We keep hearing from people who use a manual wheelchair and can't cover distance or hills with it. They don't want a powered chair. I'd like a small four-wheeled battery tractor that hitches to the front of the chair they already own and pulls it, with the rider steering from the seat. We'd build about 200 a year. The rider has to hitch and unhitch alone without leaving the chair. When the power is off it must stand still on a slope, but a helper must still be able to push it by hand.

It tows 120 kg of chair and rider and carries 10 kg of luggage on top. It should climb a 20 per cent ramp, do at least 5 km/h and cover 20 km on a charge. Keep to 24 V and a 750 W drive. The hitch is rated for a 670 N pull. Total mass should be 69 kg. It lives outdoors: rain, dusk, rough paving, dropped kerbs. I want 50 mm of clearance under the body, and nothing between the wheels that hooks on a kerb edge.

It must go through narrow doors, so 650 mm wide at most, and no longer than 1.2 m with the hitch straight behind it. It should turn at least 45 degrees each way against the chair. Arms differ, so the grips need at least 100 mm of fore-and-aft adjustment. The chairs have two lower frame tubes, 25 mm in diameter, running fore and aft, 420 mm apart and 200 mm above the ground. A small fitting may stay on the chair, but no drilling into its frame.

**Design reasoning**

**What the ramp asks**

I start with the ramp, because it sizes the drive. Two sealed 12 V, 52 Ah lead batteries weigh 30 kg, and a first sum puts the tractor near 79 kg, not 69. With chair, rider and luggage that makes 209 kg. On 20 per cent, with 2 per cent rolling resistance, it needs 209 × 9.81 × 0.216 = 442 N. On rear tyres of 138 mm radius that is 61 N m at the axle. Without luggage it is 58 N m.

For range I assume 3 per cent resistance on poor paving: 61.5 N over 20 km is 342 Wh at the tyres, or about 530 Wh from the batteries at 65 per cent efficiency. They hold 1,248 Wh, so a day's trip on the level drains less than half, which lead cells tolerate well.

**Steering without a steered wheel**

Steered front wheels are the obvious choice. But a 200 × 50 wheel centred 236 mm out and turned 30 degrees brings its inner corner to 165 mm from the middle. That is exactly where two batteries side by side end, so no wall fits between. Placing the batteries one behind the other adds at least 133 mm to a 1.07 m tractor and uses up the length limit. I keep the batteries abreast and low between the axles, and let the whole tractor swing about an upright pin behind the rear axle. The rider turns it with a handlebar fixed to the body.

That only works if the tyres don't fight it. With some 800 N on a locked rear axle and a friction of 0.6, turning on the spot takes 2 × 400 × 0.6 × 0.246 = 118 N m, nearly 290 N at each grip. So the axle gets a differential. The front tyres should also be off the ground while towing, and the hitch sees to that.

**From 2,800 rpm to a walk**

One 750 W motor lies across the body, above and behind the axle. Two spur stages, 17:100 and 17:72, give 24.9 to 1. At 92 per cent efficiency the motor's 2.56 N m becomes 58.7 N m, and its 4.7 N m peak becomes 107 N m. Two geared hub motors would save the differential, but need two controllers and two brakes. The differential has spur planets in two pairs, so every gear can be hobbed and no bevel gears are needed.

All gears are case-hardened 16MnCr5. In the two stages the layshaft pinion works hardest: at peak it carries 27.6 N m / 12.75 mm = 2.2 kN, which on 20 mm of face at module 1.5 is about 240 N/mm² at the tooth root. The differential's planets see about 510 N/mm² at peak, because the teeth of a pair overlap by only 9.4 mm. The brake's 125 N m would make that 600, and whether teeth that are bent both ways bear it has to be worked out. The case and its cover are sand castings, split across the shafts, so the gear train slides in as one meshed unit. A stay pin 100 mm from the axle is there for the case's reaction, 1.1 kN at the motor's peak and 1.2 kN under the brake; the bending at its threaded neck is still to be calculated.

The half shafts are 42CrMo4. Each runs in a sealed 6004 bearing at the body's wall. The short right shaft is the worse: 400 N at the tyre puts 400 × 111 / 59.5 = 750 N on that bearing, far below its static rating of 5 kN.

A spring-applied 5 N m brake on the motor gives 125 N m at the axle, against 55 N m to hold the loaded ramp. A twist-lock knob at the handlebar frees it by cable for pushing.

**Hitching from the seat**

The chair keeps a 30 mm crossbar, held by two clamps on its frame tubes. The tractor's cradle waits 231 mm above the ground. The chair's bar, at 200 mm, rides up the cradle's lips and pulls it down 31 mm. This tips the tractor about its rear axle and raises the front tyres by up to 31 × 278 / 609 = 14 mm, less what the polyurethane stop gives. The weight then sits on the driven wheels. Two cones centre the bar, and two sprung hooks drop over it. Their flanks are undercut by 30 degrees, so the pull holds them shut. A lever between the rider's knees lifts them once the pull is eased.

A ball hitch would move freely too, but offers no stops and no defined rest height. I use three plain-bushed axes: 50 degrees of yaw each way, 25 degrees of pitch upward against a spring, and 15 degrees of roll each way, so a wheel isn't twisted off uneven ground.

At 670 N the 30 × 30 × 2 drawbar sees 670 × 64.5 mm = 43 N m over its stop, or 22 N/mm². The crossbar sees 335 × 158.5 mm = 53 N m, or 46 N/mm². Both are S355.

**The body round it**

The tub is an A356 sand casting with 5 mm walls, 1 degree of draft and cast-in pads for each axle. Folded sheet would need a welded reinforcement at every one of those pads. The larger rear tyres tip the body 8.3 degrees nose down, so the floor slopes 7.5 degrees the other way and runs almost level over the ground. Between the tyres is a 42 mm gap where a kerb edge could catch, so a free acetal roller sits just above it on each side.

The hood is 3 mm ABS, formed hot over one tool with 2.5 degrees of draft. At 200 a year a moulding tool of that size makes no sense. An aluminium doubler under its crown passes the carrier's rear load to two rubber buffers. The carrier is bent and welded steel rod.

The upright, column and coupling plates are laser-cut steel and sawn tube, welded. The column leans up to 30 degrees aft, which moves the grips 125 mm. A hand lever clamps it with about 3.5 kN: two faces × 0.2 × 3.5 kN × 66 mm = 92 N m.

The rear housing is folded 3 mm aluminium and doubles as the controller's heat sink. The small control box is moulded ABS, and the thumb paddle is sintered PA12.

Motor, brake, batteries, wheels, lamps, bearings and switches are bought. The control cable runs inside the column, and so does the brake cable, up to a slot in its front. The lamp leads cross beside the hood's hinge, where their length hardly changes.

**Putting it together**

The closed drive unit is lowered into the tub. Then come the axle housings, front wheels and rollers, half shafts and rear wheels. Upright, rear housing, coupling and column follow, then the batteries, and the hood last. For service, two thumb screws free the hood, which tips forward 75 degrees and uncovers the batteries. A half shaft pulls out sideways without opening the gear case.

**Where it stands against the brief**

- 24 V and 750 W: met.
- Ramp of 20 per cent: to be tested at full load, where the motor runs 4 per cent over its rating. A last wheel of 76 teeth, in a larger case, would give 62 N m and still 5.5 km/h; before release a sum of the motor's heating must show whether it is needed. Without luggage it needs 58 of 58.7 N m. The tyres need a friction of 0.6 or a little more. On wet paving I estimate that lugged tyres would give up at 15 per cent, so the rear tyres have a ribbed road tread of soft rubber, which wears faster. Nothing shows yet that it climbs the full 20 per cent in the wet: missed, until that is measured with luggage and without, as its weight helps the tyres grip.
- Speed: met, 5.8 km/h at 112 rpm, against 5.
- Range of 20 km: to be tested with hills and in the cold, which my sum leaves out.
- Hitch pull of 670 N: the tubes see at most 46 of the 355 N/mm² at which they yield; latch, welds and the clamps' grip on the chair's frame are to be proof-tested.
- Holding on a slope: the brake has the torque; downhill grip on wet ground is to be tested. Facing up a wet 20 per cent ramp it needs 361 N. Tyres that give up climbing at 15 per cent hold 344 N and would slide back, so this too rests on the soft tread: missed, until its grip is measured.
- Luggage of 10 kg: to be tested on the plastic hood, where the carrier's legs stand. The steel holds a single threefold bump: with the load in the middle one rail sees 130 of its 235 N/mm² even if it spans freely. The fatigue of its welds must be calculated before release.
- Mass of 69 kg: missed, about 79 kg. Batteries 30, drive 13.5, wheels and axles 10, tub and housing 9, upright and column 6, coupling with crossbar 6, the rest 4.5. Lithium batteries would save the 10 kg, but they cost more and take load off the driven tyres. Before release the buyer must say whether it may stay at 79 kg.
- Width 586 mm of 650, length 1.07 m of 1.2, clearance 59 mm against 50, which leaves 9 for the tyres to sink: met.
- Turning 50 degrees each way against 45, grip adjustment 125 mm against 100: met.
- Rain: sealed wheel bearings and cable glands are in place; to be tested.
- Dusk: two 10 W headlamps; their beam is to be tested.
- Kerb edges, dropped kerbs and rough paving: the rollers guard the gap between the tyres, and the hitch pitches and rolls; to be tested.
- Fit to the chair's 25 mm tubes, 420 mm apart, without drilling: met by the two clamps.
- Hitching alone from the seat, and pushing by hand with the brake freed: to be tested with riders and helpers.

One trade-off remains in the latch. The undercut that keeps it safe also makes it stiff under load: I expect 50 N or more at the lever on a steep ramp. The rider must ease the pull first. Even so, a knee could push that hard, and the chair would roll off down the ramp. A latch that no knee can open is missed. Before release the lever needs a lock that only a hand can free and that stays off while the cradle is empty, so that the bar can still lift the hooks. How the bar sets it, and where its catch and grip find room beside the hooks, has to be worked out; its reach is to be tested with riders. The model doesn't have this lock yet.

design.py (build123d, millimetres) builds the pieces and their assembly, and ends with product, the parts list, where each made piece names the folder of its shop programs. Part 1 of 4:

FILE: design.py
"""A four-wheeled battery tractor that docks to a manual wheelchair and pulls it.

Pieces of the body are drawn in the body's frame: origin in the middle of the rear axle, x aft, y across, z up.
The rear tyres are larger than the front ones, so the body stands nose down by TILT.
Round pieces are drawn about their own z axis.
"""

import functools
import math

from build123d import *


sin = lambda a: math.sin(math.radians(a))
cos = lambda a: math.cos(math.radians(a))
tan = lambda a: math.tan(math.radians(a))
LOW = (Align.CENTER, Align.CENTER, Align.MIN)
HIGH = (Align.CENTER, Align.CENTER, Align.MAX)
SIDES = (-1, 1)  # left, right

# Materials
STEEL, FREE_STEEL, CARBON_STEEL = "mild steel S235", "free-cutting steel 11SMnPb30", "steel C45"
GEAR_STEEL, SHAFT_STEEL, STRONG_STEEL = "case-hardening steel 16MnCr5", "alloy steel 42CrMo4", "structural steel S355"
STAINLESS, SPRING_STEEL, ACETAL = "stainless steel 303", "stainless spring steel 301", "acetal (POM)"
ALLOY, SHEET_ALLOY, CAST_ALLOY = "aluminium 6061-T6", "aluminium 5052-H32", "aluminium A356"

# Wheels
WHEELBASE = 278
FRONT_R, FRONT_W, FRONT_Y = 98, 50, 236
FRONT_BEAD, FRONT_FLANGE, FRONT_RIM_W = 94, 110, 44  # 50-94 bead seat
REAR_R, REAR_W, REAR_Y = 138, 94, 246
REAR_BEAD, REAR_FLANGE, REAR_RIM_W, RIM_SHEET = 101.6, 126, 66, 1.8  # 4 inch bead seat
TILT = math.degrees(math.asin((REAR_R - FRONT_R) / WHEELBASE))
DISC_D, DISC_T, DISC_PCD, DISC_TURN = 112, 2, 60, 13
ROLLER_X, ROLLER_Z, ROLLER_D, ROLLER_IN, ROLLER_OUT = -160, 48, 50, 192, 244  # it clears new tyres of 200 and of 11 inches by 2
STUB_D, STUB_BORE, STUB_BOLT, STUB_FOOT_L, SPACER_BORE = 15, 10.5, 10, 8, 15.5
STUB_SHOULDER, STUB_GAP = 208, 10  # y of the inner bearing, and the gap to the outer one

# Ball bearings: bore, outside, width, inner ring's shoulder
BEARINGS = {6001: (12, 28, 8, 17.1), 6004: (20, 42, 12, 27), 6005: (25, 47, 12, 32), 6202: (15, 35, 11, 21.4)}
JOURNAL_PRESS, BEARING_PRESS, PLASTIC_PRESS = 0.01, 0.02, 0.08  # interference of a bearing on its shaft (k5), in metal (N7) and in plastics
CAGE_PRESS = 0.015  # of the differential's bearings, which take the shocks of the axle (m5)
BEARING_SLIP = 0.02  # play of an outer ring that stands still and slides into its seat (H7)
PRESS, SLIP = 0.03, 0.04  # interference of pins, bushes and hubs; play of pilots, and of hubs that come off
CLEAR = {3: 3.4, 4: 4.5, 5: 5.5, 6: 6.6, 8: 9, 10: 11, 12: 13}  # clearance holes
PITCH = {3: 0.5, 4: 0.7, 5: 0.8, 6: 1, 8: 1.25, 10: 1.5, 12: 1.75}

# Tub
TUB_NOSE, TUB_TAIL, TUB_HALF, TUB_RIM, TUB_WALL, TUB_DRAFT = -315, 146, 184, 104, 5, 1
TUB_FLOOR, TUB_FALL = -76, 7.5  # under the rear axle, and its slope
TUB_CHIN_R, TUB_HEEL_R, TUB_EDGE_R = 75, 40, 20
SEAT_Y, SEAT_X = 180.5, 142.5  # machined faces on the sides and the tail
PAD_Y, PAD_R = 169.5, 4  # inner face of the side pads
STAY_X, STAY_Z = 96, 30  # screw that takes the gear case's torque
DRAINS, DRAIN_D = [(x, y) for x in (-220, 60) for y in (-82, 82)], 7
SIDE_PADS = [(-WHEELBASE - 14, 60), (ROLLER_X, 32), (0, 108), (STAY_X, 30)]  # x, width
NOSE_PAD_X, NOSE_PAD_Y, TAIL_PAD_X, END_PAD_W, TAIL_WALL_X = -296, 110, 128, 24, 137
RIB_Y, RIB_T, RIB_STOP, ROOT_R = (40, 125), 6, 18, 2  # ribs under the batteries

# Hood
HOOD_NOSE, HOOD_TAIL, HOOD_HALF, HOOD_HEM, HOOD_WALL, HOOD_DRAFT = -349, 156, 194, 92, 3, 2.5
HOOD_KNEE, HOOD_KNEE_R, NOSE_SLOPE, HOOD_EDGE_R = 143, 34, 37, 28
CROWN_X, CROWN_Z, CROWN_R = -190, 322, 2400
SCOOP_X, SCOOP_Y, SCOOP_Z, SCOOP_R, SCOOP_LIP_R, SCOOP_DRAFT = -222, 112, 187, 30, 14, 6
CHIN_Z, CHIN_X = 108, -296  # the hem rises to the nose
CUT_X, CUT_SLOPE, CUT_Z = 56, 21, 268  # slanted rear edge
HINGE_X, HINGE_Z, HINGE_HALF, HINGE_BUSH_D, HINGE_BUSH_L = -309, 112, 189.5, 9, 4.6
HINGE_BAR_W, HINGE_BAR_H, HINGE_BAR_X, HINGE_SCREW_X, HINGE_TAP = 20, 16, -307, -304, 18
HINGE_BUSH_BORE, HINGE_FLANGE_T = 6.2, 1.5
LOCK_X, LOCK_Y, BUFFER_H = 92, 58, 20  # thumb screws and rubber buffers at the hood's tail
DOUBLER_L, DOUBLER_W, DOUBLER_T = 60, 200, 3  # under the crown, from the carrier's feet to the buffers
BUMPER_L, BUMPER_H, BUMPER_T, BUMPER_Z, BUMPER_SCREW_Y, BUMPER_SCREW_L = 386, 38, 15, 128, 160, 25
TRIM_L, TRIM_W, TRIM_T = 382, 8, 2

# Headlamps
LAMP_D, LAMP_L, LAMP_RING, LAMP_Y = 64, 72, 11, 166
LAMP_FOOT_X, LAMP_FOOT_H, LAMP_FOOT_BORE = -269, 20, 8.5
LAMP_RISE, LAMP_AHEAD = 33, 46  # the axis above the foot, and the lens before it
LAMP_TAIL_W, LAMP_TAIL_L = 14, 18

# Carrier
RAIL_D, RAIL_Y, RAIL_Z, RAIL_R, RAIL_NOSE_R = 10, 80, 348, 12, 36
RAIL_FOOT_X, HORN_H, HORN_SLOPE = 114, 76, 66
POST_Z, POST_D, POST_H, POST_Y = 287, 6, 16, 77  # M6 studs on the nose
RAIL_TAP, POST_IN, POST_THREAD_L = 19, 14, 25  # for the screws and nuts inside the hood
BRACKET_W, BRACKET_L, BRACKET_T, BRACKET_END = 20, 52, 2, 6
ROD_D, ROD_L, ROD_X = 6, 170, (-150, -50, 40)
ROD_Z = RAIL_Z - (RAIL_D + ROD_D) / 2
SLAT_D, SLAT_Y, SLAT_OVER = 5, 38, 8
PROP_D, PROP_L, PROPS = 6, 36, [(-54, 25), (-18, 25), (22, 0)]  # short legs that stand on the hood: x of the foot, lean
EAR_T, EAR_W, EAR_UP = 3, 16, 11
CLAMP_X, CLAMP_Y, CLAMP_L, CLAMP_WIRE, EYE_R, CLAMP_OPEN, CLAMP_PIN = -186, 71.5, 238, 5, 5.8, 70, 6
CLAMP_STOP_D, CLAMP_STOP_L = 6, 17  # pins on the rails, which end the clamp's lift
CLAMP_Z = ROD_Z + (ROD_D + CLAMP_WIRE) / 2 - EYE_R
SPRING_WIRE, SPRING_R, SPRING_PITCH, SPRING_TURNS, SPRING_Y, SPRING_FREE = 3, 5.5, 5.15, 12, 1.7, 25

# Rear housing
HOUSING_T, HOUSING_R, HOUSING_HALF, HOUSING_FRONT, HOUSING_KNEE, HOUSING_TOP, HOUSING_LEAN = 3, 3, 181, 25, 206, 262, 25
DECK_HALF, DECK_L = 172, 36
HOUSING_SCREW_Z, GLAND_UP, GLAND_Y = (126, 180), 32, (0, -32)
CONTACTOR_UP, CONTACTOR_Y, CONTACTOR_L, CONTACTOR_FOOT, CONTACTOR_HOLES = 38, 110, 48, 3, 54
PANEL_Y, BREAKER_Z, SOCKET_Z = 138, 174, 138
BOARD_L, BOARD_W, BOARD_T, BOARD_Z, STANDOFF_L = 200, 80, 1.6, 154, 12
BOARD_HOLES = [(x, y) for x in (-94, 0, 94) for y in (-34, 34)]
PLUGS = {"plus": (-88, 16), "minus": (-88, -22), "bridge": (-60, 26), "motor A": (-9, 5), "motor B": (25, 5), "charger": (-54, -11),
         "contactor": (-58, 6), "controls": (74, 29), "lamps": (90, 14), "brake": (90, -14)}  # on the board
HEAT_BARS, HEAT_BAR_L, HEAT_BAR_W, HEAT_BAR_T, GAP_PAD_T, GAP_PAD_R = [(8, 23), (8, -10)], 54, 12, 8, 1.2, 2  # behind the transistors

# Batteries
BATTERY_L, BATTERY_W, BATTERY_H, BATTERY_X, BATTERY_Z, MAT_T = 197, 165, 170, -173, -18, 3
TERMINAL_X, TERMINAL_Y, TERMINAL_H = 78, 58, 6
STRAP_W, STRAP_T, STRAP_Y, STRAP_POST_D, STRAP_POST_WALL = 25, 5, 176, 12, 2.5
FOAM_W, FOAM_L, FOAM_R, FOAM_T, FOAM_SQUEEZED, FOAM_Y, FOAM_Z = 22, 60, 3, 6, 4.3, 130, 40  # pads on top of the batteries and beside them
FUSE_BOX, FUSE_SCREW_Y, FUSE_EAR_T = (28, 84, 22), 51, 4  # on the strap

# Gearing: module, teeth of the pinion, teeth of the wheel
STAGE_1, STAGE_2, DIFF = (1, 17, 100), (1.5, 17, 72), (1.25, 17, 24)
BACKLASH, EFFICIENCY, MOTOR_RPM, MOTOR_RATED, MOTOR_PEAK = 0.08, 0.92, 2800, 2.56, 4.7  # torques in N m
centres = lambda stage: stage[0] * (stage[1] + stage[2]) / 2
RATIO = STAGE_1[2] / STAGE_1[1] * STAGE_2[2] / STAGE_2[1]
LAY_X, MOTOR_Z, PLANET_R = centres(STAGE_2), centres(STAGE_1), centres(DIFF)
PLANET_HALF = math.degrees(math.asin(DIFF[0] * DIFF[1] / 2 / PLANET_R))
PLANET_AT = [turn + way * PLANET_HALF for turn in (0, 180) for way in SIDES]

# Gear case, split across the shafts
SPLIT_Y, CASE_DEPTH, CASE_FLOOR, CASE_WALL, CASE_BOSS, CASE_DRAFT, CASE_FILLET = 104, 34, 11, 6, 24, 1.2, 3
CASE_ROOM = [((0, 0), 58), ((LAY_X, 0), 54), ((LAY_X, MOTOR_Z), 46)]  # centre and radius round axle, layshaft and motor
CASE_LUGS = [(0, 130), (0, 225), (1, 292), (2, 10), (2, 80)]  # which of those, and the angle
CASE_DOWELS = [(1, 335), (2, 120)]
CASE_LUG_R, CASE_BLEND_R, CASE_SCREW_GRIP, DOWEL_D, DOWEL_L = 7.5, 11, 15, 5, 16
SEAL_D, SEAL_OD, SEAL_W, SEAL_IN = 20, 30, 7, 13.8
FILLER_AT, FILLER_BOSS_D, FILLER_THREAD = (46, 115), 18, 10  # radius and angle from the axle; M10 x 1
PRY_AT, PRY_D, PRY_IN, PRY_H = [(0, 180), (2, 45)], 14, 3, 2.5  # slots for a lever in the cover's joint
MOTOR_D, MOTOR_L, MOTOR_PILOT, MOTOR_PCD, MOTOR_SHAFT, BRAKE_D, BRAKE_L = 102, 180, 50, 75, 10, 94, 40
FREE_ARM, FREE_SWING, FREE_LEVER_W, FREE_LEVER_T, FREE_STROKE = 76, 15, 10, 4, 20  # the lever that frees the brake, and its cable's stroke
MOTOR_Y = SPLIT_Y - CASE_DEPTH - CASE_FLOOR
FLOOR_Y = SPLIT_Y - CASE_DEPTH
PINION_IN, PINION_HUB, PINION_HUB_D, PINION_W, PINION_PIN = 4, 9, 14, 14, 8  # from the motor's flange
LAY_WHEEL_Y, LAY_WHEEL_W, LAY_WHEEL_HUB, LAY_SEAT_D, LAY_PINION_W = 73, 12, 16, 15, 22
DIFF_Y, RING_W, RING_TEETH_W, RING_D, RING_BORE = 111, 38, 20, 102, 78
CHEEK_T, CHEEK_SPIGOT, CAGE_PCD, CAGE_SCREWS, PIN_D, PIN_L, END_PLAY = 6, 2, 88, 6, 8, 50, 0.4
DIFF_ROOM = RING_W - 2 * CHEEK_SPIGOT
SUN_W, PLANET_W, SQUARE = 11.5, 21.5, 13  # DIN 79 square

# Half shafts
SHAFT_BAR, SHAFT_D, SHAFT_IN_D, SHAFT_THREAD, SHAFT_END, RELIEF_D, RELIEF_W = 24, 20, 17, 12, 272, 9.4, 3
AXLE_BEARING_Y, HUB_END, HUB_D, HUB_FLANGE_D, HUB_FLANGE_T, HUB_PCD, KEY_Y = 188.5, 249, 34, 88, 8, 66, 227
AXLE_HOUSING_D, AXLE_FLANGE_D, AXLE_FLANGE_T, AXLE_HOUSING_END, AXLE_PCD, COVER_PCD, PILOT_L = 74, 102, 8, 206, 88, 58, 3
COVER_Y = SPLIT_Y + CASE_DEPTH + CASE_BOSS
KEYS = {"wheel": (6, 32, 3.5, 2.8), "layshaft": (5, 12, 3, 2.3)}  # DIN 6885: width, length, depth in shaft and hub

# Upright and column
PLATE_T, PLATE_HALF, PLATE_LOW, PLATE_TOP, PLATE_SCREW_Y, PLATE_SCREW_Z = 5, 55, -58, 198, 42, (-28, 86)
PLATE_X = SEAT_X + PLATE_T
FORK_T, FORK_GAP = 4, 32
WEB_FROM, WEB_L, WEB_IN = 115, 125, 3  # along the fork's rear edge, and inside it
PIVOT_X, PIVOT_Z, PIVOT_D, COLUMN_LEAN, COLUMN_SWING = 231, 403, 10, 8, 30
PIVOT_HOLE = PIVOT_D + 0.2
COLUMN_DEEP, COLUMN_WIDE, TUBE_WALL, TUBE_R, COLUMN_BELOW, COLUMN_ABOVE = 40, 30, 2, 3, 92, 280
QUADRANT_T, QUADRANT_R, QUADRANT_FROM, QUADRANT_SLOT = 4, 66, 28, 8.4
HEAD_L, HEAD_W, HEAD_T, HEAD_R = 80, 146, 3, 10
BAR_D, BAR_X, BAR_R, BAR_MIDDLE, BAR_SWEEP, BAR_ARM, GRIP_L = 22, 6, 60, 90, 22, 230, 115
CORD_X, CABLE_SLOT_Y, CABLE_SLOT_Z, CABLE_SLOT_W, CABLE_SLOT_L, FREE_KNOB_X = -11, -7, 160, 7, 30, -58
BOX_W, BOX_H, BOX_WALL, BOX_DRAFT, BOX_EDGE_R = 122, 58, 3, 1.5, 4.5
BOX_SCREWS = [(x, y) for x in (-28, 28) for y in (-67, 67)]
THROTTLE_Z, THROTTLE_SWING, PADDLE_ARM = 24, 15, 16
THUMB_IN, THUMB_OUT, THUMB_DROP, THUMB_AFT, THUMB_PAD = 110, 140, 25, 16, 28  # the pads, from the paddle's hub
BLOCK_W, BLOCK_L, BLOCK_UP, BLOCK_SCREW, BLOCK_TAP = 25, 30, 13, 8, 14  # the paddle's bearing
PANEL = {"key": (-8, -40, 19), "stop": (-8, 40, 16), "light": (20, 0, 15), "gauge": (-16, 0, 22)}  # x, y, hole

# Coupling
# Undocked, the drawbar waits on its buffer with the cradle 231 above the ground. The chair's crossbar, 200 above the ground, rides up the
# cradle's lips and presses it down: the front tyres lift about 12, so they don't scrub in a turn, and the drive axle carries the whole tractor
# and some of the chair. Where the ground or the pull raises the nose further, the drawbar leaves its buffer against the hold-down spring.
KING_X, KING_Z, JAW_HALF, JAW_T, JAW_GAP, STOP_R, STOP_D = 190, -24, 42, 6, 48, 30, 10
YAW, PARKED = 50, 40
RISE, NOD, ROLL = 21, 25, 15  # the drawbar's slope on its buffer, its travel up from there, and the cradle's swing each way
KNUCKLE_W, KNUCKLE_H, KNUCKLE_L, KNUCKLE_END, KNUCKLE_R, HORN_X, HORN_T, CHIN_T = 27, 45, 70, 16, 8, 39, 12, 12
REST_ALONG, REST_D, REST_H = 70, 25, 15  # the buffer, under the drawbar
COIL_R, COIL_FROM, COIL_TO = 84, 109, 47  # the hold-down spring's ends, round the pitch pin
COIL_D, COIL_WIRE, COIL_TURNS, COIL_FREE = 40, 4.5, 7, 103  # 15 N m on the buffer, 51 N m on the upper stop
COIL_SEAT_D, COIL_SEAT_T, COIL_SEAT_BORE, SPIGOT_L = 42, 5, 20, 8
BUSH_D, BUSH_OD, BUSH_L, BUSH_LEAD = 12, 14, 12, 0.8
DRAWBAR, DRAWBAR_L, LINK_T, LINK_L, LINK_H = 30, 250, 5, 100, 26  # lengths from the pitch pin
SPINDLE_D, SPINDLE_FLANGE_D, SPINDLE_FLANGE_T, SPINDLE_THREAD_L, SWIVEL_PLAY = 20, 48, 5, 24, 0.3
SLEEVE_D, SLEEVE_BORE, SLEEVE_L, SLEEVE_IN, ROLL_BUSH_L = 36, 23, 51, 9, 16.5
ROLL_PIN_D, ROLL_PIN_L, ROLL_HOLE = 6, 40, 15
CRADLE_W, CRADLE_H, CRADLE_BACK, CRADLE_TOP, CRADLE_T, CRADLE_R, CRADLE_LIP = 120, 64, -65, 55, 5, 8, (80, -56)  # from the crossbar's axis
LATCH_AT, LATCH_PIN, LATCH_OPEN, LATCH_T, LATCH_BITE, LATCH_RAMP, BRIDGE_X = (-40, -4), 8, 27, 6, 10, 36, -10
LATCH_UNDERCUT, LATCH_PLAY = 30, 3  # the flank that the crossbar pulls on, from plumb; and the bar's way aft to it, which lets the tip swing past
CATCH_Y, CATCH_Z, CATCH_D, CATCH_WIRE, CATCH_TURNS, CATCH_FREE = 26, 43, 17, 1.8, 10, 62  # the latch's spring
RELEASE_D, RELEASE_L, KNOB_D, KNOB_THREAD, KNOB_THREAD_L = 12, 260, 32, 10, 17
CROSSBAR_D, CROSSBAR_PLAY, CONE_L, CONE_SMALL, CONE_LARGE, END_PLATE_T = 30, 0.6, 17, 38, 56, 5
CHAIR_Y, CHAIR_TUBE, CHAIR_CLAMP_X = 210, 25, 38  # the lower tubes of the chair's frame
CHAIR_CLAMP, CHAIR_CLAMP_HOLES = (30, 50, 36), 33  # DIN 3015-1, group 3
STOP_L = JAW_GAP + 2 * JAW_T

BODY = Pos(0, 0, REAR_R) * Rot(0, -TILT, 0)


# ---------------------------------------------------------------- helpers

def polar(r, angle, centre=(0, 0)):
    return centre[0] + r * cos(angle), centre[1] + r * sin(angle)


def ring_of(d, count, first=0):
    return [polar(d / 2, first + 360 * k / count) for k in range(count)]


def shape(points, plane=Plane.XZ, rounds=()):
    """A closed outline; rounds: (index of a corner, radius)."""
    with BuildSketch(plane) as sketch:
        Polygon(*points, align=None)
        for k, radius in rounds:
            fillet(sketch.vertices().sort_by_distance((*points[k], 0))[0], radius)
    return sketch.sketch


def steps(*rows, edge=0.5):
    """Half the section of a solid turned piece from rows (diameter, from, to), with both ends chamfered."""
    points = [p for d, a, b in rows for p in ((d / 2, a), (d / 2, b))]
    (r0, z0), (r1, z1) = points[0], points[-1]
    ends = [(r0 - edge, z0), (r0, z0 + edge), *points[1:-1], (r1, z1 - edge), (r1 - edge, z1)] if edge else points
    return shape([(0, z0), *ends, (0, z1)])


def bore(*rows, edge=0.5):
    """Half the section of a through bore from rows (diameter, from, to), with a lead-in at both mouths."""
    points = [p for d, a, b in rows for p in ((d / 2, a), (d / 2, b))]
    (r0, z0), (r1, z1) = points[0], points[-1]
    return shape([(0, z0), (r0 + edge, z0), (r0, z0 + edge), *points[1:-1], (r1, z1 - edge), (r1 + edge, z1), (0, z1)])


def holes(plane, points, d, depth):
    """Holes that go into the piece from the plane, against its normal."""
    with Locations(plane), Locations(*points):
        Cylinder(d / 2, depth, align=HIGH, mode=Mode.SUBTRACT)


def lead_in(plane, points, d, width=0.5):
    """Chamfers the mouths of holes that open on the plane."""
    with Locations(plane), Locations(*points):
        Cone(d / 2, d / 2 + width, width, align=HIGH, mode=Mode.SUBTRACT)


def level(z, way=1):
    return Plane((0, 0, z), x_dir=(1, 0, 0), z_dir=(0, 0, way))


def wire(points, radius):
    """The centre line of a bent rod or tube."""
    with BuildLine() as line:
        FilletPolyline(*points, radius=radius)
    return line.wire()


def round_section(path, d, wall=0):
    with BuildSketch(Plane(path @ 0, z_dir=path % 0)) as sketch:
        Circle(d / 2)
        if wall:
            Circle(d / 2 - wall, mode=Mode.SUBTRACT)
    return sketch.sketch


def teeth(module, count, z):
    """Involute spur teeth, 20 degrees, with one tooth centred on +x."""
    pitch_r = module * count / 2
    base, root, tip = pitch_r * cos(20), pitch_r - 1.25 * module, pitch_r + module
    involute = lambda r: math.sqrt((r / base) ** 2 - 1) - math.acos(base / r)
    half = lambda r: math.degrees((math.pi * module / 2 - BACKLASH) / 2 / pitch_r + involute(pitch_r) - involute(max(r, base)))
    radii = [max(base, root), (max(base, root) + tip) / 2, tip]
    edges = []
    for k in range(count):
        mid, after = 360 * k / count, 360 * (k + 1) / count
        for way in SIDES:
            edges.append(Edge.make_three_point_arc(*[polar(r, mid + way * half(r)) for r in radii]))
            if root < base:
                edges.append(Edge.make_line(polar(root, mid + way * half(base)), polar(base, mid + way * half(base))))
        edges.append(Edge.make_three_point_arc(*[polar(tip, mid + way * half(tip)) for way in (-1, 0, 1)]))
        edges.append(Edge.make_three_point_arc(polar(root, mid + half(root)), polar(root, (mid + after) / 2), polar(root, after - half(root))))
    return Pos(0, 0, z) * Face(Wire.combine(edges)[0])


def meshed(turn, count, other, toward):
    """How far a gear of `other` teeth is turned, that lies in the direction `toward` from one that is turned by `turn`."""
    return toward + 180 + 180 / other + (toward - turn) * count / other


def across(x, z, y, side=1, turn=0):
    """A place on a cross shaft of the body: the piece's z points to that side, its x is turned up from aft by turn."""
    return BODY * Pos(x, y, z) * Rot(0, -turn, 0) * Rot(-90 * side, 0, 0)


def on_crown(x, y=0):
    """A place on the hood's top, with z out of it."""
    angle = math.degrees(math.asin((x - CROWN_X) / CROWN_R))
    return Pos(CROWN_X, y, CROWN_Z - CROWN_R) * Rot(0, angle, 0) * Pos(0, 0, CROWN_R)


def on_nose(z, y=0):
    """A place on the hood's sloping nose, with z out of it and x up the slope."""
    return Pos(HOOD_NOSE + (z - HOOD_KNEE) * tan(NOSE_SLOPE), y, z) * Rot(0, NOSE_SLOPE - 90, 0)


def on_skirt(y=0):
    """A place on the bumper's line, with z out of the hood and x up."""
    return Pos(HOOD_NOSE - (HOOD_KNEE - BUMPER_Z) * tan(HOOD_DRAFT), y, BUMPER_Z) * Rot(0, HOOD_DRAFT - 90, 0)


def xz(place):
    return place.position.X, place.position.Z


def crossing(a, a_angle, b, b_angle):
    """Where the line through a meets the line through b; angles from +x."""
    along = ((b[0] - a[0]) * sin(b_angle) - (b[1] - a[1]) * cos(b_angle)) / sin(b_angle - a_angle)
    return polar(along, a_angle, a)


# ---------------------------------------------------------------- tub

@functools.cache
def tub_form(wall=0, top=TUB_RIM):
    """The tub as a solid block, or the room in it."""
    lean = lambda z: (TUB_RIM - z) * tan(TUB_DRAFT) + wall
    nose, tail, floor = (TUB_NOSE + lean(top), top), (TUB_TAIL - lean(top), top), (0, TUB_FLOOR + wall / cos(TUB_FALL))
    side = [nose, crossing(nose, 90 + TUB_DRAFT, floor, -TUB_FALL), crossing(tail, 90 - TUB_DRAFT, floor, -TUB_FALL), tail]
    with BuildPart() as form:
        extrude(shape(side, rounds=[(1, TUB_CHIN_R - wall), (2, TUB_HEEL_R - wall)]), TUB_HALF + 10, both=True)
        end = [(s * (TUB_HALF - lean(z)), z) for s, z in ((-1, -120), (1, -120), (1, top + 1), (-1, top + 1))]
        extrude(shape(end, Plane.YZ), 400, both=True, mode=Mode.INTERSECT)
        fillet([e for e in form.edges() if abs(e.center().Y) > 100 and e.center().Z < top - 1], TUB_EDGE_R - wall)
    return form.part


@functools.cache
def tub_room(top=TUB_RIM):
    """The hollow of the tub, and of its core. Pads and ribs run down to the floor, so that the core draws."""
    pads = [((x, s * (PAD_Y + 15)), w, 30) for x, w in SIDE_PADS for s in SIDES]
    pads += [((NOSE_PAD_X - 15, s * NOSE_PAD_Y), 30, END_PAD_W) for s in SIDES] + [((TAIL_PAD_X + 15, s * PLATE_SCREW_Y), 30, END_PAD_W) for s in SIDES]
    pads += [((TAIL_WALL_X + 15, 0), 30, 2 * TAIL_SEAT_HALF + 8)]
    front, rear, bed = BATTERY_X - BATTERY_L / 2 - 1, BATTERY_X + BATTERY_L / 2 + 1, BATTERY_Z - MAT_T
    rib = [(TUB_NOSE, bed + RIB_STOP), (front - 1, bed + RIB_STOP), (front, bed), (rear, bed), (rear + 1, bed + RIB_STOP), (rear + 6, bed + RIB_STOP), (rear + 9, -90), (TUB_NOSE, -90)]
    with BuildPart() as room:
        add(tub_form(TUB_WALL, top + 1))
        for at, along, over in pads:
            with BuildSketch(Plane.XY.offset(top + 2)), Locations(at):
                RectangleRounded(along, over, PAD_R)
            extrude(amount=-220, taper=-TUB_DRAFT, mode=Mode.SUBTRACT)
        for y in [s * y for y in RIB_Y for s in SIDES]:
            with BuildPart(mode=Mode.SUBTRACT):
                extrude(shape(rib, Plane.XZ.offset(y)), 10, both=True)
                wedge = [(-y + s * (RIB_T / 2 + (bed - z) * tan(TUB_DRAFT)), z) for s, z in ((-1, -100), (1, -100), (1, 10), (-1, 10))]
                extrude(shape(wedge, Plane.YZ), 400, both=True, mode=Mode.INTERSECT)
        walls = tub_form(TUB_WALL, top + 1).shell()
        is_root = lambda p: p.Z < top and (p.X < 0 or abs(p.Y) > NOSE_PAD_Y) and walls.distance_to(p) < 0.01  # of a rib or a side pad
        fillet([e for e in creases(room.part, -200) if is_root(e @ 0.5)], ROOT_R)
    return room.part


STUBS = [(-WHEELBASE, 0), (ROLLER_X, ROLLER_Z)]
STUB_SEAT_D, AXLE_SEAT_D, STAY_SEAT_D, STAY_PIN_D, STAY_HOLE, TAIL_SEAT_HALF = 28, AXLE_FLANGE_D + 2, 22, 10, 10.2, PLATE_HALF + 3
RIM_HOLES = [(x, s * y) for x, y in ((HINGE_SCREW_X, NOSE_PAD_Y), (ROLLER_X, STRAP_Y)) for s in SIDES]
RIM_HOLE_DEPTH = 18
DATUMS, DATUM_D, DATUM_DEPTH = [(0, s * STRAP_Y) for s in SIDES], 6, 10  # reamed in the rim over the axle; all seats are cut from them
PLATE_HOLES = [(s * PLATE_SCREW_Y, z) for z in PLATE_SCREW_Z for s in SIDES]


def make_tub():
    with BuildPart() as tub:
        add(tub_form())
        add(tub_room(), mode=Mode.SUBTRACT)
        for side in SIDES:
            face = lambda out=0: Plane((0, side * (SEAT_Y + out), 0), x_dir=(1, 0, 0), z_dir=(0, side, 0))
            seen = lambda points: [(x, -side * z) for x, z in points]
            holes(face(10), seen(STUBS), STUB_SEAT_D, 10)
            holes(face(), seen(STUBS), STUB_BOLT, 20)
            holes(face(10), [(0, 0)], AXLE_SEAT_D, 10)
            holes(face(), [(0, 0)], AXLE_HOUSING_D, 20)
            lead_in(face(), [(0, 0)], AXLE_HOUSING_D)
            holes(face(), ring_of(AXLE_PCD, 6), 6, 20)
            if side > 0:
                holes(face(10), seen([(STAY_X, STAY_Z)]), STAY_SEAT_D, 10)
                holes(face(), seen([(STAY_X, STAY_Z)]), STAY_HOLE, 20)
        with Locations((SEAT_X, 0, 0)):
            Box(10, 2 * TAIL_SEAT_HALF, 300, align=(Align.MIN, Align.CENTER, Align.CENTER), mode=Mode.SUBTRACT)
        holes(Plane.YZ.offset(SEAT_X), PLATE_HOLES, 8, 20)
        holes(level(TUB_RIM), RIM_HOLES, 6, RIM_HOLE_DEPTH)
        holes(level(TUB_RIM), DATUMS, DATUM_D, DATUM_DEPTH)
        holes(level(0), DRAINS, DRAIN_D, 100)
    return tub.part


# ---------------------------------------------------------------- hood

@functools.cache
def hood_form(wall=0, foot=HOOD_HEM):
    """The hood as a solid block, or the room in it, which is the shape of its forming tool."""
    lean = lambda z: (z - HOOD_HEM) * tan(HOOD_DRAFT) + wall
    skirt = (HOOD_NOSE - (HOOD_KNEE - foot) * tan(HOOD_DRAFT) + wall, foot)
    nose = xz(on_nose(CROWN_Z + 20) * Pos(0, 0, -wall))
    side = [skirt, crossing(skirt, 90 - HOOD_DRAFT, nose, 90 - NOSE_SLOPE), nose, (HOOD_TAIL - lean(nose[1]), nose[1]), (HOOD_TAIL - lean(foot), foot)]
    with BuildPart() as scoop:
        with BuildSketch(Plane.XY.offset(SCOOP_Z - wall)), Locations((SCOOP_X + wall, wall - SCOOP_Y)):
            Rectangle(200, 200, align=Align.MAX)
        extrude(amount=200, taper=-SCOOP_DRAFT)
        fillet(scoop.edges(), SCOOP_R + wall)
    with BuildPart() as form:
        extrude(shape(side, rounds=[(1, HOOD_KNEE_R - wall)]), HOOD_HALF + 20, both=True)
        with Locations((CROWN_X, 0, CROWN_Z - CROWN_R)):
            Cylinder(CROWN_R - wall, 500, rotation=(90, 0, 0), mode=Mode.INTERSECT)
        end = [(s * (HOOD_HALF - lean(z)), z) for s, z in ((-1, foot - 1), (1, foot - 1), (1, nose[1]), (-1, nose[1]))]
        extrude(shape(end, Plane.YZ), 400, both=True, mode=Mode.INTERSECT)
        fillet(creases(form.part, foot + 1), HOOD_EDGE_R - wall)
        add([scoop.part, scoop.part.mirror(Plane.XZ)], mode=Mode.SUBTRACT)
        fillet(creases(form.part, foot + 1), SCOOP_LIP_R - wall)
    return form.part


def creases(part, above):
    """The sharp edges of a solid above a height."""
    faces = {}
    for face in part.faces():
        for edge in face.edges():
            faces.setdefault(edge, []).append(face)
    return [e for e, f in faces.items() if len(f) == 2 and (e @ 0.5).Z > above and f[0].normal_at(e @ 0.5).get_angle(f[1].normal_at(e @ 0.5)) > 3]


CUT_TOP_X = CUT_X + (CUT_Z - HOOD_HEM) * tan(CUT_SLOPE)
HOOD_TRIM = [(HOOD_NOSE - 20, CHIN_Z), (HOOD_NOSE + 16, CHIN_Z), (CHIN_X, HOOD_HEM), (CUT_X, HOOD_HEM), (CUT_TOP_X, CUT_Z), (HOOD_TAIL + 20, CUT_Z)]
TRIM_R = 10
HOOD_HOLES = [  # place, diameter
    *[(on_skirt(s * BUMPER_SCREW_Y), CLEAR[4]) for s in SIDES],
    *[(on_nose(POST_Z, s * POST_Y), CLEAR[POST_D]) for s in SIDES],
    *[(on_crown(RAIL_FOOT_X, s * RAIL_Y), CLEAR[6]) for s in SIDES],
    *[(Pos(LAMP_FOOT_X, s * LAMP_Y, SCOOP_Z), CLEAR[8]) for s in SIDES],
    *[(Pos(HINGE_X, s * (HOOD_HALF - 1), HINGE_Z) * Rot(-90 * s, 0, 0), HINGE_BUSH_D + 0.2) for s in SIDES],
    *[(on_crown(LOCK_X, s * LOCK_Y), CLEAR[8]) for s in SIDES],
]


def hood_outline():
    """What is kept of the formed shell, seen from the side."""
    return shape([*HOOD_TRIM, (HOOD_TRIM[-1][0], 400), (HOOD_TRIM[0][0], 400)], rounds=[(k, TRIM_R) for k in (1, 3, 4)])


def make_hood():
    with BuildPart() as hood:
        add(hood_form(0, HOOD_HEM - 5))
        add(hood_form(HOOD_WALL, HOOD_HEM - 10), mode=Mode.SUBTRACT)
        extrude(hood_outline(), 250, both=True, mode=Mode.INTERSECT)
        for place, d in HOOD_HOLES:
            with Locations(place):
                Cylinder(d / 2, 12, mode=Mode.SUBTRACT)
    return hood.part


DOUBLER_SAG = (DOUBLER_L / 2) ** 2 / 2 / CROWN_R  # the adhesive fills it
UNDER_DOUBLER = HOOD_WALL + DOUBLER_SAG + DOUBLER_T
DOUBLER_FOOT_X = (on_crown(LOCK_X).inverse() * on_crown(RAIL_FOOT_X) * Pos(0, 0, -UNDER_DOUBLER)).position.X


def make_hood_doubler():
    """It takes the carrier's load to the buffers, past the hood's skin."""
    with BuildPart() as plate:
        with BuildSketch():
            RectangleRounded(DOUBLER_L, DOUBLER_W, 10)
        extrude(amount=DOUBLER_T)
        holes(level(DOUBLER_T), [(x, s * y) for x, y in ((0, LOCK_Y), (DOUBLER_FOOT_X, RAIL_Y)) for s in SIDES], CLEAR[6], DOUBLER_T)
    return plate.part


def make_hinge_bar():
    with BuildPart() as bar:
        Box(HINGE_BAR_W, 2 * HINGE_HALF, HINGE_BAR_H)
        holes(level(HINGE_BAR_H / 2), [(HINGE_SCREW_X - HINGE_BAR_X, s * NOSE_PAD_Y) for s in SIDES], CLEAR[6], HINGE_BAR_H)
        for side in SIDES:
            holes(Plane((HINGE_X - HINGE_BAR_X, side * HINGE_HALF, 0), z_dir=(0, side, 0)), [(0, 0)], 6, HINGE_TAP)
    return bar.part


def make_hinge_bush():
    with BuildPart() as bush:
        revolve(steps((14, -HINGE_FLANGE_T, 0), (HINGE_BUSH_D - 0.1, 0, HINGE_BUSH_L), edge=0.3), Axis.Z)
        Hole(HINGE_BUSH_BORE / 2)
    return bush.part


BUMPER_SECTION = [(s * x, z) for s in SIDES for x, z in [(TRIM_W / 2 + 0.1, BUMPER_T - TRIM_T), (TRIM_W / 2 + 0.1, BUMPER_T), (7, BUMPER_T), (13, 12), (17, 8), (BUMPER_H / 2, 3), (BUMPER_H / 2, 0)][::-s]]


def make_bumper():
    with BuildPart() as bumper:
        extrude(shape(BUMPER_SECTION), BUMPER_L / 2, both=True)
        holes(level(BUMPER_T), [(0, s * BUMPER_SCREW_Y) for s in SIDES], CLEAR[4], BUMPER_T)
    return bumper.part


def make_bumper_trim():
    with BuildPart() as trim:
        with BuildSketch():
            RectangleRounded(TRIM_W, TRIM_L, 1)
        extrude(amount=TRIM_T)
        holes(level(TRIM_T), [(0, s * BUMPER_SCREW_Y) for s in SIDES], CLEAR[4], TRIM_T)
    return trim.part


# ---------------------------------------------------------------- headlamps (bought, on turned feet; the origin is on top of the foot)

LAMP_AXIS = Pos(0, 0, LAMP_RISE) * Rot(0, TILT - 90, 0) * Pos(0, 0, LAMP_AHEAD)  # z looks ahead, from the ring's face
LAMP_STUD = LAMP_FOOT_H + HOOD_WALL + 13


def make_lamp_bowl():
    r = LAMP_D / 2
    outside = [(0, -LAMP_L), (6, -LAMP_L), (18, -50), (r - 1, -LAMP_RING - 7), (r - 1, -LAMP_RING), (r, -LAMP_RING), (r, 0), (r - 3, 0), (r - 3, -4), (r - 4, -4), (r - 4, -LAMP_RING - 6), (15, -48), (0, -52)]
    with BuildPart() as bowl:
        revolve(shape(outside, Plane(LAMP_AXIS * Plane.XZ.location), rounds=[(1, 5), (2, 60), (3, 15), (6, 2)]), Axis(Plane(LAMP_AXIS).origin, Plane(LAMP_AXIS).z_dir))
        with BuildSketch(Plane(LAMP_AXIS).offset(-LAMP_L - 1)), Locations((-2, 0)):
            RectangleRounded(LAMP_TAIL_W, LAMP_TAIL_W, 3)  # blunt tail
        extrude(amount=LAMP_TAIL_L)
        Cone(6, 8, 17, align=LOW)
        Cylinder(4, LAMP_STUD, align=HIGH)  # hollow M8 stud, for the lead
        with Locations((0, 0, LAMP_RISE - 8)):
            Cylinder(2.2, 80, align=HIGH, mode=Mode.SUBTRACT)
        with Locations(LAMP_AXIS * Pos(-r, 0, -6)):
            Box(4, 12, 9)  # clip of the ring
    return bowl.part


def make_lamp_lens():
    r = LAMP_D / 2 - 3
    with BuildPart() as lens:
        with BuildSketch(Plane.XZ):
            with BuildLine():
                ThreePointArc((r, 0), (r / 2, 3.8), (0, 5))
                Polyline((0, 5), (0, 2), (r - 2, -4), (r, -4), (r, 0))
            make_face()
        revolve(axis=Axis.Z)
        with BuildSketch(Plane.YZ), GridLocations(6, 0, 8, 1):
            Circle(1.6)  # flutes
        flutes = extrude(amount=r, both=True, mode=Mode.PRIVATE)
        add(flutes & Cylinder(r - 3, 10, mode=Mode.PRIVATE))
    return lens.part


def make_lamp_bulb():
    with BuildPart() as bulb:
        revolve(shape([(0, -52), (4.5, -50.8), (4.5, -32), (7, -29), (7, -18), (0, -18)], rounds=[(4, 6)]), Axis.Z)
    return bulb.part


def make_lamp_foot():
    with BuildPart() as foot:
        revolve(shape([(0, 0), (9.5, 0), (10, 0.5), (10, 9), (6.5, LAMP_FOOT_H), (0, LAMP_FOOT_H)]), Axis.Z)
        Hole(LAMP_FOOT_BORE / 2)
    return foot.part


# ---------------------------------------------------------------- carrier

BRACKET = on_nose(POST_Z) * Pos(0, 0, POST_H)  # the bracket's back, over its post
ROD_PLACES = [Pos(x, 0, ROD_Z) * Rot(90, 0, 0) for x in ROD_X]


def rail_path():
    foot = on_crown(RAIL_FOOT_X)
    start, up = xz(foot), 90 - foot.orientation.Y
    centre = xz(foot * Pos(-RAIL_R, 0, HORN_H))
    apex = crossing(start, up, polar(RAIL_R, HORN_SLOPE + 90, centre), HORN_SLOPE)
    end = xz(BRACKET * Pos(BRACKET_L - BRACKET_END - 30, 0, -RAIL_D / 2))
    corners = [start, apex, crossing(apex, HORN_SLOPE, (0, RAIL_Z), 0), crossing(end, 90 - NOSE_SLOPE, (0, RAIL_Z), 0), end]
    return wire([(x, 0, z) for x, z in corners], (RAIL_R, RAIL_R, RAIL_NOSE_R))


def make_rail():
    with BuildPart() as rail:
        sweep(round_section(rail_path(), RAIL_D), rail_path())
        holes(Plane(on_crown(RAIL_FOOT_X) * Rot(180, 0, 0)), [(0, 0)], 6, RAIL_TAP)
    return rail.part


def make_rack_bracket():
    with BuildPart() as bracket:
        low, top, w = -BRACKET_END, BRACKET_L - BRACKET_END, BRACKET_W / 2
        extrude(shape([(low, -w), (top, -w), (top, w), (low, w)], Plane.XY, [(0, 2), (1, 7), (2, 7), (3, 2)]), BRACKET_T)
    return bracket.part


def make_rack_post():
    with BuildPart() as post:
        revolve(steps((POST_D, -POST_IN, POST_H), edge=0.7), Axis.Z)
    return post.part


def round_bar(d, length):
    with BuildPart() as bar:
        Cylinder(d / 2, length)
    return bar.part


SLAT_L = ROD_X[-1] - ROD_X[0] + 2 * SLAT_OVER


def make_rack_rod():
    return round_bar(ROD_D, ROD_L)


def make_rack_slat():
    return round_bar(SLAT_D, SLAT_L)


def make_rack_leg():
    return round_bar(PROP_D, PROP_L)


CLAMP_STOP_Z = RAIL_Z + (RAIL_D + CLAMP_STOP_D) / 2
CLAMP_STOP_X = crossing(polar(EYE_R + (CLAMP_WIRE + CLAMP_STOP_D) / 2, CLAMP_OPEN + 90, (CLAMP_X, CLAMP_Z)), CLAMP_OPEN, (0, CLAMP_STOP_Z), 0)[0]


def make_clamp_stop():
    return round_bar(CLAMP_STOP_D, CLAMP_STOP_L)


def make_rack_ear():
    w = EAR_W / 2
    with BuildPart() as ear:
        extrude(shape([(-w, EAR_UP), (-w, -w), (w, -w), (w, EAR_UP)], Plane.XY, [(0, 2), (1, 7), (2, 7), (3, 2)]), EAR_T)
        Hole((CLAMP_PIN + 0.3) / 2)
    return ear.part


EAR_Y = RAIL_Y + RAIL_D / 2
CLAMP_PIN_HALF, CLAMP_PIN_THREAD = EAR_Y + EAR_T + 6, 9


def make_clamp_pin():
    with BuildPart() as pin:
        revolve(steps((CLAMP_PIN, -CLAMP_PIN_HALF, CLAMP_PIN_HALF), edge=0.7), Axis.Z)
    return pin.part


def clamp_path():
    """A U of wire with an eye at each end; the origin is on the eyes' axis."""
    eye = lambda y: [(EYE_R * cos(a), y, EYE_R * sin(a)) for a in (0, 225, 90)]
    with BuildLine() as line:
        ThreePointArc(*eye(-CLAMP_Y))
        FilletPolyline(*[(x, s * CLAMP_Y, EYE_R) for x, s in ((0, -1), (CLAMP_L, -1), (CLAMP_L, 1), (0, 1))], radius=15)
        ThreePointArc(*eye(CLAMP_Y)[::-1])
    return line.wire()


def make_clamp_bow():
    with BuildPart() as bow:
        sweep(round_section(clamp_path(), CLAMP_WIRE), clamp_path())
    return bow.part


HANDLE_D = 7


def handle_path():
    x, z = CLAMP_L + (CLAMP_WIRE + HANDLE_D) / 2, EYE_R
    return wire([(x, 0, z - 6), (x, 0, z + 42), (x + 68, 0, z + 16), (x + 66, 0, z - 16)], 10)


def make_clamp_handle():
    with BuildPart() as handle:
        sweep(round_section(handle_path(), HANDLE_D), handle_path())
    return handle.part


def tangent_to_coil(x, z, way):
    """Slope and length of a leg that leaves the coil's top (way 1) or bottom (-1) for a point behind it."""
    far = math.hypot(x, z)
    return math.degrees(math.atan2(z, x) - way * math.asin(SPRING_R / far)), math.sqrt(far**2 - SPRING_R**2)


FIXED_SLOPE, FIXED_LEG = tangent_to_coil(ROD_X[0] - CLAMP_X, ROD_Z - CLAMP_Z, 1)
FIXED_SLOPE -= math.degrees((ROD_D + SPRING_WIRE) / 2 / FIXED_LEG)  # under the first cross rod
HOOK_SLOPE, HOOK_LEG = tangent_to_coil(26, EYE_R + (CLAMP_WIRE + SPRING_WIRE) / 2, -1)  # over the bow
SPRING_WRAP = 360 * SPRING_TURNS + 180 + HOOK_SLOPE - FIXED_SLOPE
SPRING_END_Y, SPRING_OVER, HOOK_R, HOOK_L = SPRING_Y + SPRING_PITCH * SPRING_WRAP / 360, 7, 4.5, 3.2
COIL_IN, COIL_OUT = polar(SPRING_R, FIXED_SLOPE + 90), polar(SPRING_R, HOOK_SLOPE - 90)
FIXED_TIP, HOOK_TIP = polar(FIXED_LEG + SPRING_OVER, FIXED_SLOPE, COIL_IN), polar(HOOK_LEG, HOOK_SLOPE, COIL_OUT)


def clamp_spring(side):
    """A torsion spring on the clamp's pin, which winds tighter as the clamp is lifted. The two fill the room between the bow's eyes."""
    spot = lambda p, y: Vector(p[0], side * y, p[1])
    count = round(SPRING_WRAP / 30)
    coil = [spot(polar(SPRING_R, FIXED_SLOPE + 90 + SPRING_WRAP * k / count), SPRING_Y + (SPRING_END_Y - SPRING_Y) * k / count) for k in range(count + 1)]
    with BuildLine() as path:
        first = Line(spot(FIXED_TIP, SPRING_Y), coil[0])
        FilletPolyline(coil[-1], spot(HOOK_TIP, SPRING_END_Y), spot(HOOK_TIP, SPRING_END_Y + HOOK_R + HOOK_L), radius=HOOK_R)
        Spline(*coil, tangents=(first % 1, spot(polar(1, HOOK_SLOPE), 0)), tangent_scalars=(1, 1))
    with BuildPart() as spring:
        sweep(round_section(first, SPRING_WIRE), path.wire(), is_frenet=True)
    return spring.part


def make_left_clamp_spring():
    return clamp_spring(-1)


def make_right_clamp_spring():
    return clamp_spring(1)


# ---------------------------------------------------------------- wheels (tyres, tubes and rims are bought; z points outward)

def tyre_section(points, seat):
    """A tyre's section through the points (radius, half width) from its bead to its crown, closed at the radius seat."""
    whole = [*points, *[(r, -z) for r, z in points[-2::-1]]]
    with BuildSketch(Plane.XZ) as sketch:
        with BuildLine():
            Spline(*whole)
            Polyline(whole[-1], (seat, whole[-1][1]), (seat, whole[0][1]), whole[0])
        make_face()
    return sketch.sketch


def thinner(points, by):
    """The same section, smaller all round."""
    low, crown, half = points[0][0], points[-1][0], max(z for r, z in points)
    return [(low + (r - low) * (1 - by / (crown - low)), z * (1 - by / half)) for r, z in points]


FRONT_SECTION = [(FRONT_FLANGE / 2 + 0.5, FRONT_RIM_W / 2 - 3), (64, 23.5), (74, FRONT_W / 2), (86, 21), (95, 12), (FRONT_R, 0)]
FRONT_GROOVES = [(97.8, 3.3, 8), (96, 9.7, 25), (92.6, 15.3, 42), (88, 19.6, 56)]  # radius, from the middle, slant
REAR_SECTION = [(REAR_FLANGE / 2 + 0.5, REAR_RIM_W / 2), (74, 43), (90, REAR_W / 2), (108, 43), (124, 35), (134, 21), (REAR_R, 0)]
REAR_GROOVES = [(137.7, 7, 6), (134, 21, 25), (124, 35, 50)]  # radius, from the middle, slant
VALVE_R, VALVE_Z, VALVE_TURN = 28, 12, -45


def make_front_tyre():
    with BuildPart() as tyre:
        revolve(tyre_section(FRONT_SECTION, FRONT_BEAD / 2), Axis.Z)
        revolve(tyre_section(thinner(FRONT_SECTION, 5), FRONT_BEAD / 2 - 1), Axis.Z, mode=Mode.SUBTRACT)
        with BuildSketch(Plane.XZ):
            for r, z, slant in FRONT_GROOVES:
                for side in SIDES:
                    with Locations((r, side * z)):
                        Rectangle(4, 1.6, rotation=side * slant)
            with Locations(*[(r, s * z) for r, z in ((64, 23.6), (80, 24)) for s in SIDES]):
                Rectangle(1, 1.4)  # rings on the sidewall
        revolve(axis=Axis.Z, mode=Mode.SUBTRACT)
    return tyre.part


def make_front_tube():
    with BuildPart() as tube:
        revolve(tyre_section(thinner(FRONT_SECTION, 5.4), FRONT_BEAD / 2), Axis.Z)
        revolve(tyre_section(thinner(FRONT_SECTION, 7), FRONT_BEAD / 2 + 1.5), Axis.Z, mode=Mode.SUBTRACT)
    return tube.part


def make_front_rim():
    w, seat, lip = FRONT_RIM_W / 2, FRONT_BEAD / 2, FRONT_FLANGE / 2
    d, od, width, shoulder = BEARINGS[6202]
    hub = STUB_SHOULDER - FRONT_Y
    end = hub + 2 * width + STUB_GAP
    with BuildPart() as rim:
        half = [(seat - 3, w), (lip, w), (lip, w - 3), (seat, w - 3)]
        revolve(shape([*half, *[(r, -z) for r, z in half[::-1]]], rounds=[(1, 1.5), (6, 1.5)]), Axis.Z)
        revolve(steps((42, hub, -2), (2 * seat - 4, -2, 2), (42, 2, end), edge=0), Axis.Z)
        with Locations((0, 0, 3 - w)), PolarLocations(32.5, 8, start_angle=22.5):
            Box(25, 2.5, w - 3, align=LOW)  # webs
        with Locations((0, 0, -8)), PolarLocations(DISC_PCD / 2, 4):
            Cylinder(6, w + 8, align=LOW)
        with Locations((0, 0, -13)), PolarLocations(DISC_PCD / 2, 4):
            Cylinder(5, 5, align=LOW)  # captive nuts
        with Locations((*polar(35, 45), -2)):
            Cylinder(4, 18, align=HIGH)  # valve
        revolve(bore((od - PLASTIC_PRESS, hub, hub + width), (30, hub + width, end - width), (od - PLASTIC_PRESS, end - width, end)), Axis.Z, mode=Mode.SUBTRACT)
        holes(level(w), ring_of(DISC_PCD, 4), 6, 20)
    return rim.part


def make_front_disc():
    with BuildPart() as disc:
        Cylinder(DISC_D / 2, DISC_T, align=LOW)
        holes(level(DISC_T), ring_of(DISC_PCD, 4), CLEAR[6], DISC_T)
    return disc.part

def make_rear_tyre():
    with BuildPart() as tyre:
        revolve(tyre_section(REAR_SECTION, REAR_BEAD / 2), Axis.Z)
        revolve(tyre_section(thinner(REAR_SECTION, 6), REAR_BEAD / 2 - 1), Axis.Z, mode=Mode.SUBTRACT)
        with BuildSketch(Plane.XZ):
            for r, z, slant in REAR_GROOVES:
                for side in SIDES:
                    with Locations((r, side * z)):
                        Rectangle(6, 3, rotation=side * slant)
        revolve(axis=Axis.Z, mode=Mode.SUBTRACT)
    return tyre.part


def make_rear_tube():
    with BuildPart() as tube:
        revolve(tyre_section(thinner(REAR_SECTION, 6.4), REAR_BEAD / 2), Axis.Z)
        revolve(tyre_section(thinner(REAR_SECTION, 8), REAR_BEAD / 2 + 1.5), Axis.Z, mode=Mode.SUBTRACT)
        stem = wire([(REAR_BEAD / 2 + 0.8, 0, VALVE_Z), (VALVE_R, 0, VALVE_Z), (VALVE_R, 0, 28)], 6)
        sweep(round_section(stem, 7), stem)
        with Locations((VALVE_R, 0, 27)):
            Cylinder(4.5, 11, align=LOW)  # cap of the car valve
    return tube.part


def make_rear_rim():
    """Its two pressings are welded back to back, so it holds its tyre off the hub too."""
    seat, w, lip, t = REAR_BEAD / 2, REAR_RIM_W / 2, REAR_FLANGE / 2, RIM_SHEET
    half = [(HUB_D / 2 + 0.1, 0), (seat, 0), (seat, w), (lip, w), (lip, w + 4), (lip - t, w + 4), (lip - t, w + t), (seat - t, w + t), (seat - t, t), (HUB_D / 2 + 0.1, t)]
    with BuildPart() as rim:
        revolve(shape(half, rounds=[(1, 4), (3, 2), (7, 1.8), (8, 4 - t)]), Axis.Z)
        mirror(about=Plane.XY)
        holes(level(t), ring_of(HUB_PCD, 4), CLEAR[8], 2 * t)
        holes(Plane((*polar(seat + 1, VALVE_TURN), VALVE_Z), z_dir=(*polar(1, VALVE_TURN), 0)), [(0, 0)], 10, 6)
    return rim.part


STUB_END = STUB_SHOULDER + 2 * BEARINGS[6202][2] + STUB_GAP
STUB_L = STUB_END - 0.5 - SEAT_Y


def make_stub_axle():
    """A sleeve; its bolt clamps both inner rings, their spacer and the sleeve's foot to the tub."""
    collar = STUB_SHOULDER - SEAT_Y
    with BuildPart() as stub:
        revolve(steps((STUB_SEAT_D - 0.2, 0, STUB_FOOT_L), (20, STUB_FOOT_L, collar), (STUB_D - SLIP / 2, collar, STUB_L)), Axis.Z)
        Hole(STUB_BORE / 2)
    return stub.part


def make_bearing_spacer():
    with BuildPart() as spacer:
        revolve(steps((20, 0, STUB_GAP), edge=0.3), Axis.Z)
        revolve(bore((SPACER_BORE, 0, STUB_GAP), edge=0.3), Axis.Z, mode=Mode.SUBTRACT)
    return spacer.part


def make_roller():
    d, od, width, shoulder = BEARINGS[6202]
    length, land = ROLLER_OUT - ROLLER_IN, STUB_SHOULDER + width - ROLLER_IN
    with BuildPart() as roller:
        revolve(steps((ROLLER_D, 0, length), edge=1.5), Axis.Z)
        revolve(bore((od - PLASTIC_PRESS, 0, land), (30, land, land + STUB_GAP), (od - PLASTIC_PRESS, land + STUB_GAP, length)), Axis.Z, mode=Mode.SUBTRACT)
    return roller.part


# ---------------------------------------------------------------- rear housing

DECK = on_crown(LOCK_X) * Pos(0, 0, -UNDER_DOUBLER - BUFFER_H)  # its top, under the buffers
DECK_FALL = DECK.orientation.Y
DECK_EDGE = crossing((SEAT_X, HOUSING_KNEE), 90 + HOUSING_LEAN, xz(DECK), -DECK_FALL)
on_slope = lambda up, y: Pos(SEAT_X, y, HOUSING_KNEE) * Rot(0, 90 - HOUSING_LEAN, 0) * Pos(-up, 0, 0)  # z out of the leaning wall
GLAND_HOLE, BREAKER_HOLE, SOCKET_HOLE, CLINCH_HOLE, STANDOFF_HOLE = 16.2, 12.2, 16.2, 8.7, 4.2
HOUSING_HOLES = [  # (y, z), diameter
    *[((s * PLATE_SCREW_Y, z), CLINCH_HOLE) for z in HOUSING_SCREW_Z for s in SIDES],
    *[((y, BOARD_Z + z), STANDOFF_HOLE) for y, z in BOARD_HOLES],
    ((PANEL_Y, BREAKER_Z), BREAKER_HOLE), ((PANEL_Y, SOCKET_Z), SOCKET_HOLE),
]
SLOPE_HOLES = [*[((GLAND_UP, y), GLAND_HOLE) for y in GLAND_Y], *[((CONTACTOR_UP, CONTACTOR_Y + s * CONTACTOR_HOLES / 2), CLEAR[4]) for s in SIDES]]
WALL_TOP = HOUSING_KNEE - 10  # where the corner bends end
CHEEK_OUTLINE = [(HOUSING_FRONT, TUB_RIM), (SEAT_X - HOUSING_T - HOUSING_R, TUB_RIM), (SEAT_X - HOUSING_T - HOUSING_R, WALL_TOP), (SEAT_X - HOUSING_T - HOUSING_R - 1, WALL_TOP), (SEAT_X - HOUSING_T - HOUSING_R - 1, HOUSING_KNEE + 14),
                 (SEAT_X - (HOUSING_TOP - HOUSING_KNEE) * tan(HOUSING_LEAN), HOUSING_TOP), (HOUSING_FRONT + 45, HOUSING_TOP)]


def strip(corners, t, radius, plane):
    """The section of a bent strip: corners of its outer face, with the metal on their left."""
    ways = [math.degrees(math.atan2(b[1] - a[1], b[0] - a[0])) for a, b in zip(corners, corners[1:])]
    moved = [polar(t, w + 90, c) for c, w in zip(corners, ways)]
    inner = [moved[0], *[crossing(moved[k], ways[k], moved[k + 1], ways[k + 1]) for k in range(len(ways) - 1)], polar(t, ways[-1] + 90, corners[-1])]
    n = len(corners)
    return shape([*corners, *inner[::-1]], plane, [(k, radius + t) for k in range(1, n - 1)] + [(n + k, radius) for k in range(1, n - 1)])


def make_rear_housing():
    t, r = HOUSING_T, HOUSING_R
    with BuildPart() as housing:
        plan = [(SEAT_X - t - r - 0.5, -HOUSING_HALF), (SEAT_X, -HOUSING_HALF), (SEAT_X, HOUSING_HALF), (SEAT_X - t - r - 0.5, HOUSING_HALF)]
        extrude(strip(plan, t, r, level(TUB_RIM)), WALL_TOP - TUB_RIM, dir=(0, 0, 1))
        back = [(SEAT_X, WALL_TOP), (SEAT_X, HOUSING_KNEE), DECK_EDGE, polar(DECK_L, 180 - DECK_FALL, DECK_EDGE)]
        extrude(strip(back, t, r, Plane.XZ), DECK_HALF, both=True)
        for side in SIDES:
            extrude(shape(CHEEK_OUTLINE, Plane.XZ.offset(side * (HOUSING_HALF - t / 2))), t / 2, both=True)
        for at, d in HOUSING_HOLES:
            holes(Plane.YZ.offset(SEAT_X), [at], d, t)
        for at, d in SLOPE_HOLES:
            holes(Plane(on_slope(*at)), [(0, 0)], d, t)
        holes(Plane(DECK), [(0, s * LOCK_Y) for s in SIDES], CLEAR[6], t)
    return housing.part


# ---------------------------------------------------------------- upright

COLUMN = Pos(PIVOT_X, 0, PIVOT_Z) * Rot(0, COLUMN_LEAN, 0)
CLAMP_BOLT = polar(QUADRANT_R, QUADRANT_FROM - COLUMN_LEAN - 90, (PIVOT_X, PIVOT_Z))
KING = Pos(KING_X, 0, KING_Z) * Rot(0, TILT, 0)  # plumb
JAW_TOP = xz(KING * Pos(0, 0, STOP_L / 2))
FORK_OUTLINE = [JAW_TOP, (195, 46), (284, 298), (251, 413), (221, 417), (202, 262), (PLATE_X, PLATE_TOP - 8), crossing(JAW_TOP, -TILT, (PLATE_X, 0), 90)]
FORK_WINDOWS = [((180, 100), 32), ((192, 168), 50), ((232, 250), 36)]


def make_fork_cheek():
    with BuildPart() as cheek:
        extrude(shape(FORK_OUTLINE, Plane.XY, [(1, 60), (2, 60), (3, 10), (4, 8), (5, 60)]), FORK_T)
        for at, d in [((PIVOT_X, PIVOT_Z), PIVOT_HOLE), (CLAMP_BOLT, QUADRANT_SLOT), *FORK_WINDOWS]:
            holes(level(FORK_T), [at], d, FORK_T)
    return cheek.part


WEB_SLOPE = math.degrees(math.atan2(FORK_OUTLINE[2][1] - FORK_OUTLINE[1][1], FORK_OUTLINE[2][0] - FORK_OUTLINE[1][0]))
WEB = Pos(FORK_OUTLINE[1][0], 0, FORK_OUTLINE[1][1]) * Rot(0, -WEB_SLOPE, 0) * Pos(WEB_FROM + WEB_L / 2, 0, WEB_IN)


def make_fork_web():
    """It makes a channel of the two cheeks, for the push of steering."""
    with BuildPart() as web:
        Box(WEB_L, FORK_GAP, FORK_T, align=LOW)
    return web.part


def box_tube(w, h):
    with BuildSketch() as section:
        RectangleRounded(w, h, TUBE_R)
        RectangleRounded(w - 2 * TUBE_WALL, h - 2 * TUBE_WALL, TUBE_R - TUBE_WALL, mode=Mode.SUBTRACT)
    return section.sketch


BAR_Z, SADDLE_W = COLUMN_ABOVE - BAR_D / 2, BAR_D + 0.2
